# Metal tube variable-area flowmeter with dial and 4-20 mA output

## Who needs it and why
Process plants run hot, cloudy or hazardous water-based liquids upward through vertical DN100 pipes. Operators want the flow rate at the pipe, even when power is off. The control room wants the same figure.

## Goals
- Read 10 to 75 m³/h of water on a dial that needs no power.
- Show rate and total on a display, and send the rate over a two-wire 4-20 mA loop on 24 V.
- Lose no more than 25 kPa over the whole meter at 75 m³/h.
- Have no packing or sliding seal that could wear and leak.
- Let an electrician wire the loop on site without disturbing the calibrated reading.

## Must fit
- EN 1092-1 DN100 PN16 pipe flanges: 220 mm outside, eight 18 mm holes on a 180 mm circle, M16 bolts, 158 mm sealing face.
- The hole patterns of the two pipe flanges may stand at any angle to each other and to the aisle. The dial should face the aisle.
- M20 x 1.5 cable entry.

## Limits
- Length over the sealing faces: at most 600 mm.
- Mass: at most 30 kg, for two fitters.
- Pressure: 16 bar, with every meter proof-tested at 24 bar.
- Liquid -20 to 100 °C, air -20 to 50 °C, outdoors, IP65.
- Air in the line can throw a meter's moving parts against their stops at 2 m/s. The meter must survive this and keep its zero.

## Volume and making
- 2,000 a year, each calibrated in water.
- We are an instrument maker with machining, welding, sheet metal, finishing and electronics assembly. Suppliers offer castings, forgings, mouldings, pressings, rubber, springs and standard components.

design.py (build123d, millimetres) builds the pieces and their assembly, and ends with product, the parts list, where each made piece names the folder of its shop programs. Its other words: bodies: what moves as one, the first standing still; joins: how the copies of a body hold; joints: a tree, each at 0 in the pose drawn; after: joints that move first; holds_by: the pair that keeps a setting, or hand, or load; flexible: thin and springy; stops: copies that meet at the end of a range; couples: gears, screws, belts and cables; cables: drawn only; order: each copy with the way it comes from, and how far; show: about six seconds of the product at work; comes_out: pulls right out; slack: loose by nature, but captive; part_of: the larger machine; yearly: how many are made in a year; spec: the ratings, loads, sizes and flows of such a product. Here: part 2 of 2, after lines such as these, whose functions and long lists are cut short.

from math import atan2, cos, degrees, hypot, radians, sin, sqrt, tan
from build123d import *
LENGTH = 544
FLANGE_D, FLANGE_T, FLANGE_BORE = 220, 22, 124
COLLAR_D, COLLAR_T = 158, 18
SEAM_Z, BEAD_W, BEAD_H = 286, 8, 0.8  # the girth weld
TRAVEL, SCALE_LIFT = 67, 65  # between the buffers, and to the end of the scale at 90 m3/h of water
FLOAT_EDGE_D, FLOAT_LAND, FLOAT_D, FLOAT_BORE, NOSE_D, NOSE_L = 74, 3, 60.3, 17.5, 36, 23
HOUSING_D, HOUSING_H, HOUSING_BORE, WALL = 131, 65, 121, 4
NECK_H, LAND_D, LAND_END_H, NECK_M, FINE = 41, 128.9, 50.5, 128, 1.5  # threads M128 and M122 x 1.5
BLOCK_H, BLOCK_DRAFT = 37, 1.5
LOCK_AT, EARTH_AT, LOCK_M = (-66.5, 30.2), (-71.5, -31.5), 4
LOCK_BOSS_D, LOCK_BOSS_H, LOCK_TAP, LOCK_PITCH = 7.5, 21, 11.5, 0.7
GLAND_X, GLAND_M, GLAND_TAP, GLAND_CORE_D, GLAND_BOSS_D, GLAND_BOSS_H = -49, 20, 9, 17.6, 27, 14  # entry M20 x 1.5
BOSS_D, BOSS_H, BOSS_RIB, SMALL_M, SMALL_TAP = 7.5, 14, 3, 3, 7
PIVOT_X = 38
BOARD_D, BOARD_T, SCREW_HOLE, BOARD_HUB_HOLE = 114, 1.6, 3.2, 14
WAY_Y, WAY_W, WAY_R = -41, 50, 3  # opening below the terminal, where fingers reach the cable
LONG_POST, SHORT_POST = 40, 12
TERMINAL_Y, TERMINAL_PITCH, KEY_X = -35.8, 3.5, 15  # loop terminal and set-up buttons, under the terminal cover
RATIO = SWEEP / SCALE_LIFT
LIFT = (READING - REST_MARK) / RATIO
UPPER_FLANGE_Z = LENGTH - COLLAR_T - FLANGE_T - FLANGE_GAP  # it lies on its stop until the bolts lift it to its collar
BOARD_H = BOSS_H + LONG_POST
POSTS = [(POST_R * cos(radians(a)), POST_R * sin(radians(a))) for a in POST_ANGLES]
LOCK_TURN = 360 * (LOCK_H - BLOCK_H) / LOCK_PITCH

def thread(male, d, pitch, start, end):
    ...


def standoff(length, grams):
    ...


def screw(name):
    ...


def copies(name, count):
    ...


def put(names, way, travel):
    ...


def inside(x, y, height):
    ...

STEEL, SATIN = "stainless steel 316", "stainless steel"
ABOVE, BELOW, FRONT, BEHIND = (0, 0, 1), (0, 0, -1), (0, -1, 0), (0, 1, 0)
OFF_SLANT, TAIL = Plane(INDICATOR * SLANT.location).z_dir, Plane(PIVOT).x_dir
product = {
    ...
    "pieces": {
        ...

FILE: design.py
        "Pointer buffer": {"bought": "moulded push-in buffer 6 x 7, EPDM 60 Shore A, for a 4 mm hole in a 1.6 mm board", "material": "rubber EPDM",
                           "finish": "black rubber", "grams": 0.3, "flexible": True},
        "Cover seal": {"bought": "ORING 123x2.5", "material": "rubber NBR"},  # drawn as stretched; fitted with silicone grease, as is the cover's thread
        "Window seal": {"bought": "ORING 102x2.5", "material": "rubber NBR"},

        "Display": {"bought": "graphic LCD 128 x 64 on its frame, 44 x 36, 3.3 V 0.3 mA, 8 pins, -30 to 80 C", "material": "glass", "finish": "#2b4031 plastic", "grams": 14},
        "Cable gland": {"bought": "metal gland M20 x 1.5 with O-ring, for 7 to 13 mm cable, IP68", "material": "brass", "finish": "nickel-plated", "grams": 47,
                        "threads": [thread(True, GLAND_M, FINE, 0, -7)]},
        "Long standoff": standoff(LONG_POST, 8.9),
        "Short standoff": standoff(SHORT_POST, 2.6),
        "Drive rivet": {"bought": "grooved pin 1.6 x 3, round head, stainless, ISO 8746", "material": "stainless steel", "finish": SATIN, "grams": 0.1},
        "Mount screw": screw("ISO4762 M5x12"),
        "Mount washer": screw("ISO7089 M5"),
        "Bonding screw": screw("ISO4762 M4x8"),
        "Lock screw": screw("ISO4762 M4x10"),  # backed out into a notch of the cover's rim; screwed home, it frees the cover
        "Earth screw": screw("ISO7045 M4x10"),
        "Seat screw": screw("ISO4762 M3x8"),
        "Balance screw": screw("ISO4762 M3x6"),  # clamps the hub; its head is the pointer's counterweight
        "Pointer screw": screw("ISO7045 M3x6"),
        "Pointer washer": screw("ISO7089 M3"),
        "Dial screw": screw("ISO7045 M3x6"),
    },
    "bodies": {
        "frame": ["Metering cone-1"],
        "float": ["Float-1", "Float magnet-1", "Float cap-1", *copies("Guide bush", 2)],
        "pointer": ["Shaft-1", "Magnet holder-1", "Follower magnet-1", *copies("Bearing inner ring", 2), "Pointer hub-1", "Balance screw-1",
                    "Signal magnet-1", "Pointer-1", "Wave washer-1", "Pointer washer-1", "Pointer screw-1"],
        "lower flange": ["Flange-1"],
        "upper flange": ["Flange-2"],
        "lock": ["Lock screw-1"],
        "cover": ["Cover-1", "Window seal-1", "Window-1", "Window ring-1"],
    },
    # All welds are TIG, under argon purge; the body is tacked on a mandrel that centres both recesses and the throat.
    # The mount, seat, balance and pointer screws and the standoffs are set in a weak thread-locking compound, which is left out of the joins
    "joins": [
        ["Collar-1", "Inlet tube-1", "weld"], ["Collar-2", "Measuring tube-1", "weld"], ["Metering cone-1", "Inlet tube-1", "weld"],
        *[["Weld insert-1", name, "weld"] for name in ("Inlet tube-1", "Measuring tube-1")],  # one butt weld, which melts the ring into both bevels
        *[[mount, "Measuring tube-1", "weld"] for mount in [*copies("Mount", 2), "Flange stop-1"]],  # on both sides and below
        ["Guide rod-1", "Guide-1", "weld"], ["Float stop-1", "Guide rod-1", "weld"],
        *[[buffer, "Guide rod-1", "press"] for buffer in copies("Buffer", 2)],
        ["Snap ring-1", "Collar-1", "snap"], ["Snap ring-2", "Collar-2", "snap"], ["Guide pin-1", "Collar-1", "press"], ["Guide pin-2", "Collar-2", "press"],
        ["Float magnet-1", "Float-1", "glue"], ["Float cap-1", "Float-1", "weld"],  # silicone for 300 C; the magnet is magnetised after the welds
        *[[bush, "Float-1", "press"] for bush in copies("Guide bush", 2)],
        *[[ring, "Bearing seat-1", "glue"] for ring in copies("Bearing outer ring", 2)],  # retaining compound
        ["Magnet holder-1", "Shaft-1", "glue"], ["Follower magnet-1", "Magnet holder-1", "glue"],
        ["Signal magnet-1", "Pointer hub-1", "glue"],  # its poles stand square to the follower's, so that it doesn't shorten the sweep
        *[[rivet, "Housing-1", "press"] for rivet in copies("Drive rivet", 4)],  # the ridges beside a grooved pin's grooves give the interference
        ["Display-1", "Board-1", "solder"],
        *[[buffer, "Board-1", "snap"] for buffer in copies("Pointer buffer", 2)],
    ],
    "joints": [
        {"name": "float", "type": "slide", "on": "frame", "moves": "float", "at": [0, 0, SEAM_Z], "axis": ABOVE,
         "range": [-LIFT, TRAVEL - LIFT], "holds_by": "load"},
        {"name": "pointer", "type": "hinge", "on": "frame", "moves": "pointer", "at": inside(PIVOT_X, 0, BOSS_H), "axis": BEHIND,
         "range": [-LIFT * RATIO, (TRAVEL - LIFT) * RATIO], "holds_by": "load"},
        # Until they are bolted the flanges also slide along the tube, the lower as far as its mount and the upper 2 mm
        {"name": "lower flange", "type": "hinge", "on": "frame", "moves": "lower flange", "at": [0, 0, COLLAR_T], "axis": ABOVE, "slack": True},
        {"name": "upper flange", "type": "hinge", "on": "frame", "moves": "upper flange", "at": [0, 0, UPPER_FLANGE_Z], "axis": ABOVE, "slack": True},
        {"name": "lock", "type": "screw", "on": "frame", "moves": "lock", "at": inside(*LOCK_AT, BLOCK_H), "axis": BEHIND, "pitch": LOCK_PITCH,
         "range": [0, LOCK_TURN]},
        {"name": "cover", "type": "screw", "on": "frame", "moves": "cover", "at": inside(0, 0, HOUSING_H), "axis": FRONT, "pitch": FINE,
         "range": [0, 10 * 360], "after": {"lock": LOCK_TURN}, "comes_out": True, "holds_by": ["Lock screw-1", "Cover-1"]},
    ],
    "stops": [
        {"joint": "float", "at": -LIFT, "between": ["Guide bush-1", "Buffer-1"]},
        {"joint": "float", "at": TRAVEL - LIFT, "between": ["Guide bush-2", "Buffer-2"]},
        {"joint": "lock", "at": 0, "between": ["Lock screw-1", "Cover-1"]},
        {"joint": "lock", "at": LOCK_TURN, "between": ["Lock screw-1", "Housing-1"]},
    ],
    # The follower magnet lines up with the field of the float's magnet, through the tube's wall, without contact.
    # It turns 0.6 degrees a mm at half travel and 1.2 at the ends, which the cone's bore allows for; the ratio is the mean
    "couples": [{"follows": "pointer", "drive": "float", "ratio": RATIO, "between": ["Follower magnet-1", "Float magnet-1"]}],
    "cables": [  # the loop's two cores, from the terminal out through the gland
        {"d": 2, "finish": colour, "through": [["frame", inside(x, WAY_Y + 1, BOARD_H + BOARD_T + 3), BELOW],
                                               ["frame", inside(x, WAY_Y - 8, BOARD_H - 4), BEHIND],
                                               ["frame", inside(GLAND_X / 2, WAY_Y / 2 + x, BOARD_H / 2 - x), [-1, 0, 1]],
                                               ["frame", inside(GLAND_X, x, GLAND_BOSS_H), BEHIND], ["frame", inside(GLAND_X, x / 2, 0), BEHIND]]}
        for colour, x in (("red plastic", 0), ("blue plastic", TERMINAL_PITCH))
    ] + [{"d": 8, "finish": "grey plastic", "through": [["frame", inside(GLAND_X, 0, 0), BEHIND], ["frame", inside(GLAND_X, 0, -24), BEHIND],
                                                        ["frame", inside(GLAND_X - 10, 0, -60), [-1, 2, 0]]]}],

    "order": [
        put("Inlet tube-1", ABOVE, 0), put("Collar-1", BELOW, 20), put("Metering cone-1", ABOVE, 100), put("Flange-1", ABOVE, 280),
        {"group": "outlet", "steps": [put("Measuring tube-1", ABOVE, 0), put("Collar-2", ABOVE, 20), put("Flange-2", BELOW, 250)]},
        put("Weld insert-1", ABOVE, 20), put("@outlet", ABOVE, 20), put([*copies("Mount", 2), "Flange stop-1"], FRONT, 30),
        put("Guide pin-1", BELOW, 30), put("Guide pin-2", ABOVE, 30),
        {"group": "rod", "steps": [put("Guide rod-1", ABOVE, 0), put("Float stop-1", BELOW, 160), put("Guide-1", BELOW, 20), put("Buffer-1", ABOVE, 390)]},
        put("@rod", BELOW, 550), put("Snap ring-1", BELOW, 20),
        {"group": "float", "steps": [put("Float-1", ABOVE, 0), put("Float magnet-1", ABOVE, 80), put("Float cap-1", ABOVE, 110),
                                     put("Guide bush-1", BELOW, 20), put("Guide bush-2", ABOVE, 20)]},
        put("@float", ABOVE, 360), put("Buffer-2", ABOVE, 80), put("Stop sleeve-1", ABOVE, 60), put("Guide-2", ABOVE, 30), put("Snap ring-2", ABOVE, 20),
        {"group": "shaft", "steps": [put("Shaft-1", FRONT, 0), put("Magnet holder-1", BEHIND, 20), put("Follower magnet-1", BEHIND, 20)]},
        {"group": "movement", "steps": [
            put("Bearing seat-1", FRONT, 0), put(["Bearing outer ring-1", "Bearing inner ring-1"], BEHIND, 20),
            put(["Bearing outer ring-2", "Bearing inner ring-2"], FRONT, 20), put("@shaft", BEHIND, 60),
            put("Pointer hub-1", FRONT, 20), put("Balance screw-1", TAIL, 20), put("Signal magnet-1", FRONT, 30)]},
        {"group": "board", "steps": [put("Board-1", FRONT, 0), put("Display-1", FRONT, 20), put(copies("Pointer buffer", 2), BEHIND, 20)]},
        {"group": "indicator", "steps": [
            put("Housing-1", FRONT, 0), put("Nameplate-1", OFF_SLANT, 20), put(copies("Drive rivet", 4), OFF_SLANT, 20), put("Cable gland-1", BEHIND, 20),
            put(["Earth screw-1", "Lock screw-1", "Bonding screw-1"], FRONT, 40), put("@movement", FRONT, 70), put(copies("Seat screw", 2), FRONT, 70),
            put(copies("Long standoff", len(POSTS)), FRONT, 70), put("@board", FRONT, 30), put(copies("Short standoff", len(POSTS)), FRONT, 30),
            put("Pointer-1", FRONT, 20), put("Wave washer-1", FRONT, 20), put("Pointer washer-1", FRONT, 20), put("Pointer screw-1", FRONT, 20),
            put("Cover seal-1", FRONT, 40)]},
        put("@indicator", FRONT, 80), put(copies("Mount washer", 2), FRONT, 80), put(copies("Mount screw", 2), FRONT, 80),
        # The water test comes here: the pointer's angle at each flow goes into the processor's table and onto this meter's dial
        put("Dial-1", (-1, 0, 0), 120), put("Terminal cover-1", FRONT, 20), put(copies("Dial screw", len(POSTS)), FRONT, 20),
        {"group": "cover", "steps": [put("Cover-1", FRONT, 0), put("Window seal-1", BEHIND, 60), put("Window-1", BEHIND, 60), put("Window ring-1", BEHIND, 60)]},
        put("@cover", FRONT, 50),
    ],
    "show": [{"move": {"float": -LIFT}, "seconds": 1}, {"move": {"float": TRAVEL - LIFT}, "seconds": 3}, {"move": {"float": 0}, "seconds": 2}],
    "part_of": "process pipeline",  # both mouths are bolted to pipes
    "spec": {
        "size": [FLANGE_D, None, LENGTH], "grams": 25300, "volts": 24, "watts": 0.5, "ip": 65,
        "mates": [["Flange-1", "PCD 180"], ["Flange-2", "PCD 180"], ["Housing-1", "M20x1.5"]],
        "loads": [{"in": name, "bar": 16} for name in ("Inlet tube-1", "Measuring tube-1")] + [{"joint": "float", "newtons": 3300}],
        "flows": [{"of": "water", "bar": 16, "in": [-FLOAT_D / 2, 0, 2], "out": [-FLOAT_D / 2, 0, LENGTH - 2], "open": {"float": TRAVEL - LIFT}}],
        "work": [{"drive": "float", "by": "fluid", "out": "pointer", "travel": TRAVEL * RATIO}],
    },
}
